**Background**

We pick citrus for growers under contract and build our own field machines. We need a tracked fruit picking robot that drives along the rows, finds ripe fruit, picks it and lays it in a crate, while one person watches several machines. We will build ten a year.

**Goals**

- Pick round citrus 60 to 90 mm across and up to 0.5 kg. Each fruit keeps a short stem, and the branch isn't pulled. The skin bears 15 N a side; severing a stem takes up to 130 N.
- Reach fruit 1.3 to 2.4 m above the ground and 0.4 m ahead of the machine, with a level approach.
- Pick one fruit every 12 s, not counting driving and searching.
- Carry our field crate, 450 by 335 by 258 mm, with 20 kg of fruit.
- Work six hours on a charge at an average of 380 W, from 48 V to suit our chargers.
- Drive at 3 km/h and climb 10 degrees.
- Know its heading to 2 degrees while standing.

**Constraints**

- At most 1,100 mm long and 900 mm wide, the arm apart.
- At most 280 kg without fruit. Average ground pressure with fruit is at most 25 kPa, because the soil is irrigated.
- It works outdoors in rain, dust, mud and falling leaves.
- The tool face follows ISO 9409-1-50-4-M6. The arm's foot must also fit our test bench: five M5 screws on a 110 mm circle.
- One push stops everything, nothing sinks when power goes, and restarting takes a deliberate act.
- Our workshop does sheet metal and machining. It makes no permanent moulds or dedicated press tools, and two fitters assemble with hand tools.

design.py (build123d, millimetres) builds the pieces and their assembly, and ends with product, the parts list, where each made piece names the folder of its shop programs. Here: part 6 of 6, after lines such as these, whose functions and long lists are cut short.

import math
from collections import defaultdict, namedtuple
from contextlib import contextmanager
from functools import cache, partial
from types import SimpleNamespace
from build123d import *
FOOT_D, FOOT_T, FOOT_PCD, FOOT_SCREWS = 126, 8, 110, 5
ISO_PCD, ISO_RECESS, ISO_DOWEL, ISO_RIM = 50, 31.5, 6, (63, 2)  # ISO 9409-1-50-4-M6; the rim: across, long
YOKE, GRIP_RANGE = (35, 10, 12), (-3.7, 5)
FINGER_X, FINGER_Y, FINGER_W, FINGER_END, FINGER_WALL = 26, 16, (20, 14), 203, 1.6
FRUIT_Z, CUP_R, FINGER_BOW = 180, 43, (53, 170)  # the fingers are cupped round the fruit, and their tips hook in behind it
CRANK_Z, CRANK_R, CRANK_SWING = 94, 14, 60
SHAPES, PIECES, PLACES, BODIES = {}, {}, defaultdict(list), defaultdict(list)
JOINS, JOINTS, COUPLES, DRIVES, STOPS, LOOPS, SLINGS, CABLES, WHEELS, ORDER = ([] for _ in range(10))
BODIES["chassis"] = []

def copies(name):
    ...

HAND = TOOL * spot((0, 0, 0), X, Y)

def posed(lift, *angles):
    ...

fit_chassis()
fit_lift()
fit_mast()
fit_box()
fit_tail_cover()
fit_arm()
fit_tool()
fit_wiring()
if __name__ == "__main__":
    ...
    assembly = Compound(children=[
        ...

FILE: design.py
        *copies("Thick washer M12"),  # Thick washer M12
        *copies("Hexagon screw M12x180, thread lock"),  # Hexagon screw M12x180, thread lock
        *copies("Rubber track"),  # Rubber track
        *copies("Left tension block"),  # Left tension block
        *copies("Cap screw M6x80, thread lock"),  # Cap screw M6x80, thread lock
        *copies("Nut M10"),  # Nut M10
        *copies("Hexagon screw M10x100"),  # Hexagon screw M10x100
        *copies("Skirt stay"),  # Skirt stay
        *copies("Button screw M6x16, thread lock"),  # Button screw M6x16, thread lock
        *copies("Right tension block"),  # Right tension block
        *copies("Battery plug"),  # Battery plug
        *copies("Button screw M4x12"),  # Button screw M4x12
        *copies("Lock nut M4"),  # Lock nut M4
        *copies("Main fuse"),  # Main fuse
        *copies("Track drive"),  # Track drive
        *copies("Brake chopper"),  # Brake chopper
        *copies("Battery tray"),  # Battery tray
        *copies("Battery"),  # Battery
        *copies("Battery clamp"),  # Battery clamp
        *copies("Battery pad"),  # Battery pad
        *copies("Button screw M5x14"),  # Button screw M5x14
        *copies("Lock nut M5"),  # Lock nut M5
        *copies("Button screw M6x12, thread lock"),  # Button screw M6x12, thread lock
        *copies("Deck"),  # Deck
        *copies("Hull gasket"),  # Hull gasket
        *copies("Button screw M5x10, thread lock"),  # Button screw M5x10, thread lock
        *copies("Left skirt"),  # Left skirt
        *copies("Left skirt trim"),  # Left skirt trim
        *copies("Left front fender trim"),  # Left front fender trim
        *copies("Left rear fender trim"),  # Left rear fender trim
        *copies("Clinch nut M3"),  # Clinch nut M3
        *copies("Fender grille"),  # Fender grille
        *copies("Sunk screw M3x10, thread lock"),  # Sunk screw M3x10, thread lock
        *copies("Handle"),  # Handle
        *copies("Emergency stop box"),  # Emergency stop box
        *copies("Emergency stop collar"),  # Emergency stop collar
        *copies("Emergency stop button"),  # Emergency stop button
        *copies("Button screw M4x10"),  # Button screw M4x10
        *copies("Right skirt"),  # Right skirt
        *copies("Right skirt trim"),  # Right skirt trim
        *copies("Right front fender trim"),  # Right front fender trim
        *copies("Right rear fender trim"),  # Right rear fender trim
        *copies("Thrust block"),  # Thrust block
        *copies("Bearing 6202 inner ring"),  # Bearing 6202 inner ring
        *copies("Bearing 6202 outer ring"),  # Bearing 6202 outer ring
        *copies("Thrust cover"),  # Thrust cover
        *copies("Button screw M4x20, thread lock"),  # Button screw M4x20, thread lock
        *copies("Thrust seal"),  # Thrust seal
        *copies("Screw sleeve"),  # Screw sleeve
        *copies("Lift buffer"),  # Lift buffer
        *copies("Ball screw"),  # Ball screw
        *copies("Ball nut"),  # Ball nut
        *copies("Nut block"),  # Nut block
        *copies("Cap screw M6x20, thread lock"),  # Cap screw M6x20, thread lock
        *copies("Screw steady"),  # Screw steady
        *copies("Circlip"),  # Circlip
        *copies("Screw lock nut, thread lock"),  # Screw lock nut, thread lock
        *copies("Lift coupling"),  # Lift coupling
        *copies("Rear rail plate"),  # Rear rail plate
        *copies("Lift rail"),  # Lift rail
        *copies("Cap screw M5x16, thread lock"),  # Cap screw M5x16, thread lock
        *copies("Lift rail block"),  # Lift rail block
        *copies("Inner web"),  # Inner web
        *copies("Cap screw M5x10, thread lock"),  # Cap screw M5x10, thread lock
        *copies("Stop lug"),  # Stop lug
        *copies("Sunk screw M5x20, thread lock"),  # Sunk screw M5x20, thread lock
        *copies("Front rail plate"),  # Front rail plate
        *copies("Motor block"),  # Motor block
        *copies("Column base"),  # Column base
        *copies("Sunk screw M8x25, thread lock"),  # Sunk screw M8x25, thread lock
        *copies("Lift motor"),  # Lift motor
        *copies("Lift motor shaft"),  # Lift motor shaft
        *copies("Inner side"),  # Inner side
        *copies("Button screw M4x8, thread lock"),  # Button screw M4x8, thread lock
        *copies("Button screw M5x20, thread lock"),  # Button screw M5x20, thread lock
        *copies("Column side"),  # Column side
        *copies("Sunk screw M4x20, thread lock"),  # Sunk screw M4x20, thread lock
        *copies("Lift end switch"),  # Lift end switch
        *copies("Column collar"),  # Column collar
        *copies("Lift bellows"),  # Lift bellows
        *copies("Bellows frame"),  # Bellows frame
        *copies("Button screw M4x10, thread lock"),  # Button screw M4x10, thread lock
        *copies("Arm plate"),  # Arm plate
        *copies("Sunk screw M6x20, thread lock"),  # Sunk screw M6x20, thread lock
        *copies("Sunk screw M4x16, thread lock"),  # Sunk screw M4x16, thread lock
        *copies("Harness arm"),  # Harness arm
        *copies("Conduit fitting"),  # Conduit fitting
        *copies("Panel nut"),  # Panel nut
        *copies("Hanger spacer"),  # Hanger spacer
        *copies("Harness hanger"),  # Harness hanger
        *copies("Button screw M5x35, thread lock"),  # Button screw M5x35, thread lock
        *copies("Harness clip"),  # Harness clip
        *copies("Button screw M5x8, thread lock"),  # Button screw M5x8, thread lock
        *copies("Cable duct"),  # Cable duct
        *copies("Slot cover"),  # Slot cover
        *copies("Slot mat"),  # Slot mat
        *copies("Lead clip"),  # Lead clip
        *copies("Mast tube"),  # Mast tube
        *copies("Antenna bar"),  # Antenna bar
        *copies("Mast foot"),  # Mast foot
        *copies("Lidar shelf"),  # Lidar shelf
        *copies("Inertial shelf"),  # Inertial shelf
        *copies("Mast pad"),  # Mast pad
        *copies("Tube plug"),  # Tube plug
        *copies("Lidar foot"),  # Lidar foot
        *copies("Lidar window"),  # Lidar window
        *copies("Lidar top"),  # Lidar top
        *copies("Button screw M4x12, thread lock"),  # Button screw M4x12, thread lock
        *copies("Satellite antenna"),  # Satellite antenna
        *copies("Antenna bolt"),  # Antenna bolt
        *copies("Inertial sensor"),  # Inertial sensor
        *copies("Box tray"),  # Box tray
        *copies("Clinch nut M4"),  # Clinch nut M4
        *copies("Grommet"),  # Grommet
        *copies("Box side"),  # Box side
        *copies("Louvre mat"),  # Louvre mat
        *copies("Box standoff, thread lock"),  # Box standoff, thread lock
        *copies("Electronics plate"),  # Electronics plate
        *copies("Plate grommet"),  # Plate grommet
        *copies("Arm controller"),  # Arm controller
        *copies("Vision computer"),  # Vision computer
        *copies("Lift drive"),  # Lift drive
        *copies("Converter 24 V"),  # Converter 24 V
        *copies("Converter 12 V"),  # Converter 12 V
        *copies("Network switch"),  # Network switch
        *copies("Satellite receiver"),  # Satellite receiver
        *copies("Line contactor"),  # Line contactor
        *copies("Drive contactor"),  # Drive contactor
        *copies("Branch fuses"),  # Branch fuses
        *copies("Pre-charge unit"),  # Pre-charge unit
        *copies("Safety relay"),  # Safety relay
        *copies("Board spacer"),  # Board spacer
        *copies("Power board"),  # Power board
        *copies("Cap screw M3x16, thread lock"),  # Cap screw M3x16, thread lock
        *copies("Fan"),  # Fan
        *copies("Fan filter"),  # Fan filter
        *copies("Button screw M4x20"),  # Button screw M4x20
        *copies("Harness gland"),  # Harness gland
        *copies("Gland nut"),  # Gland nut
        *copies("Left gland"),  # Left gland
        *copies("Right gland"),  # Right gland
        *copies("Reset button"),  # Reset button
        *copies("Radio antenna"),  # Radio antenna
        *copies("Box lid"),  # Box lid
        *copies("Crate stop"),  # Crate stop
        *copies("Lid gasket"),  # Lid gasket
        *copies("Crate"),  # Crate
        *copies("Crate catch"),  # Crate catch
        *copies("Orange"),  # Orange
        *copies("Tail cover"),  # Tail cover
        *copies("Main isolator"),  # Main isolator
        *copies("Charging socket"),  # Charging socket
        *copies("Arm foot"),  # Arm foot
        *copies("Arm plug"),  # Arm plug
        *copies("Flange plug"),  # Flange plug
        *copies("Large long joint housing"),  # Large long joint housing
        *copies("Large crossed roller outer ring"),  # Large crossed roller outer ring
        *copies("Large crossed roller inner ring"),  # Large crossed roller inner ring
        *copies("Large bearing cap"),  # Large bearing cap
        *copies("Large lip seal"),  # Large lip seal
        *copies("Large output flange"),  # Large output flange
        *copies("Bearing shim 40"),  # Bearing shim 40
        *copies("Large clamp plate"),  # Large clamp plate
        *copies("Large flexspline"),  # Large flexspline
        *copies("Spring pin"),  # Spring pin
        *copies("Large circular spline"),  # Large circular spline
        *copies("Large rotor shaft"),  # Large rotor shaft
        *copies("Large rotor"),  # Large rotor
        *copies("Bearing 6802 inner ring"),  # Bearing 6802 inner ring
        *copies("Bearing 6802 outer ring"),  # Bearing 6802 outer ring
        *copies("Large front plate"),  # Large front plate
        *copies("Large wave generator"),  # Large wave generator
        *copies("Seal cup"),  # Seal cup
        *copies("Tube seal"),  # Tube seal
        *copies("Large motor housing"),  # Large motor housing
        *copies("Rotor shim"),  # Rotor shim
        *copies("Large stator"),  # Large stator
        *copies("Sunk screw M3x8, thread lock"),  # Sunk screw M3x8, thread lock
        *copies("Large brake body"),  # Large brake body
        *copies("Large brake disc"),  # Large brake disc
        *copies("Cap screw M3x20, thread lock"),  # Cap screw M3x20, thread lock
        *copies("Large centre tube"),  # Large centre tube
        *copies("Motor encoder ring"),  # Motor encoder ring
        *copies("Output encoder ring"),  # Output encoder ring
        *copies("Encoder read head"),  # Encoder read head
        *copies("Joint board"),  # Joint board
        *copies("Link screw M4x10, thread lock"),  # Link screw M4x10, thread lock
        *copies("Seat dowel"),  # Seat dowel
        *copies("Shoulder link"),  # Shoulder link
        *copies("Large short joint housing"),  # Large short joint housing
        *copies("Upper arm link"),  # Upper arm link
        *copies("Medium short joint housing"),  # Medium short joint housing
        *copies("Medium crossed roller outer ring"),  # Medium crossed roller outer ring
        *copies("Medium crossed roller inner ring"),  # Medium crossed roller inner ring
        *copies("Medium bearing cap"),  # Medium bearing cap
        *copies("Medium lip seal"),  # Medium lip seal
        *copies("Medium output flange"),  # Medium output flange
        *copies("Bearing shim 30"),  # Bearing shim 30
        *copies("Medium clamp plate"),  # Medium clamp plate
        *copies("Medium flexspline"),  # Medium flexspline
        *copies("Medium circular spline"),  # Medium circular spline
        *copies("Medium rotor shaft"),  # Medium rotor shaft
        *copies("Medium rotor"),  # Medium rotor
        *copies("Medium front plate"),  # Medium front plate
        *copies("Medium wave generator"),  # Medium wave generator
        *copies("Medium motor housing"),  # Medium motor housing
        *copies("Medium stator"),  # Medium stator
        *copies("Brake body"),  # Brake body
        *copies("Brake disc"),  # Brake disc
        *copies("Medium centre tube"),  # Medium centre tube
        *copies("Cap screw M3x25, thread lock"),  # Cap screw M3x25, thread lock
        *copies("Elbow link"),  # Elbow link
        *copies("Medium long joint housing"),  # Medium long joint housing
        *copies("Forearm link"),  # Forearm link
        *copies("Wrist link"),  # Wrist link
        *copies("Small short joint housing"),  # Small short joint housing
        *copies("Small crossed roller outer ring"),  # Small crossed roller outer ring
        *copies("Small crossed roller inner ring"),  # Small crossed roller inner ring
        *copies("Small bearing cap"),  # Small bearing cap
        *copies("Small lip seal"),  # Small lip seal
        *copies("Small output flange"),  # Small output flange
        *copies("Small clamp plate"),  # Small clamp plate
        *copies("Small flexspline"),  # Small flexspline
        *copies("Small circular spline"),  # Small circular spline
        *copies("Small rotor shaft"),  # Small rotor shaft
        *copies("Small rotor"),  # Small rotor
        *copies("Small front plate"),  # Small front plate
        *copies("Small wave generator"),  # Small wave generator
        *copies("Small motor housing"),  # Small motor housing
        *copies("Small stator"),  # Small stator
        *copies("Small centre tube"),  # Small centre tube
        *copies("Small long joint housing"),  # Small long joint housing
        *copies("Tool flange"),  # Tool flange
        *copies("Wrist cap"),  # Wrist cap
        *copies("Threaded insert"),  # Threaded insert
        *copies("Link screw M3x8, thread lock"),  # Link screw M3x8, thread lock
        *copies("Dowel 6x12"),  # Dowel 6x12
        *copies("Tool coupling"),  # Tool coupling
        *copies("Dowel 3x8"),  # Dowel 3x8
        *copies("Cap screw M6x12, thread lock"),  # Cap screw M6x12, thread lock
        *copies("Tool adapter"),  # Tool adapter
        *copies("Grip motor"),  # Grip motor
        *copies("Grip motor rod"),  # Grip motor rod
        *copies("Palm"),  # Palm
        *copies("Cap screw M3x10, thread lock"),  # Cap screw M3x10, thread lock
        *copies("Yoke"),  # Yoke
        *copies("Jaw"),  # Jaw
        *copies("Dowel 4x36"),  # Dowel 4x36
        *copies("Cap screw M4x20, thread lock"),  # Cap screw M4x20, thread lock
        *copies("Dowel 5x50"),  # Dowel 5x50
        *copies("Set screw M3x5, thread lock"),  # Set screw M3x5, thread lock
        *copies("Finger"),  # Finger
        *copies("Finger tip"),  # Finger tip
        *copies("Finger pad"),  # Finger pad
        *copies("Large washer M4"),  # Large washer M4
        *copies("Button screw M4x16, thread lock"),  # Button screw M4x16, thread lock
        *copies("Cutter frame"),  # Cutter frame
        *copies("Cutter servo"),  # Cutter servo
        *copies("Cutter servo horn"),  # Cutter servo horn
        *copies("Button screw M3x10, thread lock"),  # Button screw M3x10, thread lock
        *copies("Fixed blade"),  # Fixed blade
        *copies("Sunk screw M3x14"),  # Sunk screw M3x14
        *copies("Lock nut M3"),  # Lock nut M3
        *copies("Moving blade"),  # Moving blade
        *copies("Blade spring"),  # Blade spring
        *copies("Blade pivot"),  # Blade pivot
        *copies("Cutter cover"),  # Cutter cover
        *copies("Camera bracket"),  # Camera bracket
        *copies("Depth camera"),  # Depth camera
        *copies("Cap screw M3x12, thread lock"),  # Cap screw M3x12, thread lock
        *copies("Sunk screw M4x12, thread lock"),  # Sunk screw M4x12, thread lock
        *copies("Tool driver"),  # Tool driver
        *copies("Tool driver plug"),  # Tool driver plug
        *copies("Cap screw M3x12"),  # Cap screw M3x12
        *copies("Camera cable plug"),  # Camera cable plug
        *copies("Cap screw M2x20"),  # Cap screw M2x20
        *copies("Tool lead clip"),  # Tool lead clip
        *copies("Sunk screw M4x10, thread lock"),  # Sunk screw M4x10, thread lock
        *copies("Upper arm cable tie"),  # Upper arm cable tie
        *copies("Elbow cable tie"),  # Elbow cable tie
        *copies("Forearm cable tie"),  # Forearm cable tie
        *copies("Mast strap"),  # Mast strap
        *copies("Mast cable tie"),  # Mast cable tie
    ])

    product = {
        "name": "tracked fruit picking robot",
        "yearly": 10,
        "pieces": PIECES,
        "bodies": BODIES,
        "joins": JOINS,
        "joints": JOINTS,
        "stops": STOPS,
        "loops": LOOPS,
        "couples": COUPLES,
        "slings": SLINGS,
        "drives": DRIVES,
        "rolls": {"along": [-1, 0, 0], "wheels": WHEELS, "driven_by": "left road wheel 2"},  # the road wheels run on the tracks, which lie on the ground and which the sprockets drive
        "tools": [{"on": "Finger-1", "at": list((HAND * Pos(CUP_R, -FINGER_Y, FRUIT_Z)).position), "payload_kg": 0.5}],
        # 48 V (54.8 at most), 100 A: battery, plug, main fuse, isolator. The steady rail branches off ahead of both contactors, by a 15 A fuse to the power board and its converters,
        #   so that the safety relay, the coils and the computers have their supply whenever the isolator is on.
        # Switched 48 V: isolator, line contactor, drive contactor, then the drives. The pre-charge unit lies across the drive contactor, behind a 5 A fuse on each side,
        #   and closes it once the drives' capacitors are full (12 A at most). The brake chopper holds this rail under 57 V when the battery takes no braking current.
        #   Track drive, 2 x 70 A: one orange lead to each gearmotor (phases, encoder, brake), CAN from the vision computer, and the remote's antenna on the tail cover.
        #   All leads from the contactors to the branch fuses are full size; 25 A guards the power board's switched rail (lift, arm).
        #   Lift drive, 15 A fuse: one lead to the lift motor, two to the end switches, CAN from the arm controller.
        #   Arm, 10 A fuse: harness, an M12 plug for the supply and an M8 plug for CAN on the foot, then from joint board to joint board. The arm controller keeps the six joints together
        #   under 480 W: each gives its rated torque at full speed and its peak up to half speed, but not all at once.
        #   Each joint board drives its motor and, pulsed down to 24 V, its brake, and reads its dual encoder, all by short plugged leads.
        #   From the J6 board the bus runs through the plug under the tool flange to the tool driver, which ends it.
        # Stop: both contacts of the two buttons, in series, go to the safety relay. It cuts the tool's 24 V (gripper and shears) at once, and tells the track drive, the lift drive and the arm
        #   controller to brake; 0.5 s later it drops both contactors. It closes again only on the reset button, and only if both mirror contacts show them open.
        # Charging, 25 A fuse in the battery: a two-core lead from the socket on the tail to the battery's charging port.
        # 24 V, 10 A from its converter to the power board: 3 A for the arm controller and the two fans, 5 A for the safety relay; through that the contactors' coils and,
        #   by a 3 A fuse, the harness and the outside lead, the tool driver (grip motor, cutter servo).
        # 12 V, 10 A from its converter, a lead each: vision computer (inertial sensor, antenna on the box), network switch, lidar, satellite receiver (two antennas).
        #   Lidar and receiver each have a data lead to the switch as well.
        # USB 3, 5 V 0.7 A: one active cable from the vision computer through harness, conduit and outside lead to the camera, which gets 4.72 V.
        "cables": CABLES,
        "order": ORDER,
        "show": [
            {"move": {"left sprocket": 280, "right sprocket": 280, **posed(150, 0, -34, 52, 15, -36, -15), "grip": GRIP_RANGE[1]}, "seconds": 1.6},
            {"move": posed(150, 0, -24, 40, 0, -35, 0), "seconds": 0.6},
            {"move": {**posed(150, 0, -24, 40, 0, -35, 0), "grip": -0.5}, "seconds": 0.5},
            {"move": {**posed(150, 0, -24, 40, 0, -35, 0), "cut": 2 * CRANK_SWING}, "seconds": 0.5},
            {"move": {**posed(150, 154, -20, 60, 0, 20, 0), "cut": 0}, "seconds": 1.4},
            {"move": posed(-3, 154, 33, 32, 0, 25, 90), "seconds": 1.7},
            {"move": {**posed(-3, 154, 33, 32, 0, 25, 90), "grip": GRIP_RANGE[1]}, "seconds": 0.5}],
        "spec": {"use": "outdoor", "grams": 230000, "volts": 48, "watts": 380, "run_hours": 6,
                 "mates": [["Tool flange-1", f"PCD {ISO_PCD}"], ["Arm foot-1", f"PCD {FOOT_PCD}"]],
                 "loads": [{"on": "Crate-1", "newtons": 200, "way": [0, 0, -1]}],  # 20 kg of fruit
                 "work": [{"drive": "grip", "by": "motor", "out": "jaw 1", "travel": 27, "newtons": 1100, "rated": 200},  # 15 N a side on the fruit
                          {"drive": "cut", "by": "motor", "out": "blade", "travel": 26, "newtons": 2600, "rated": 1200}]},  # 130 N on a stem 20 from the pivot
    }
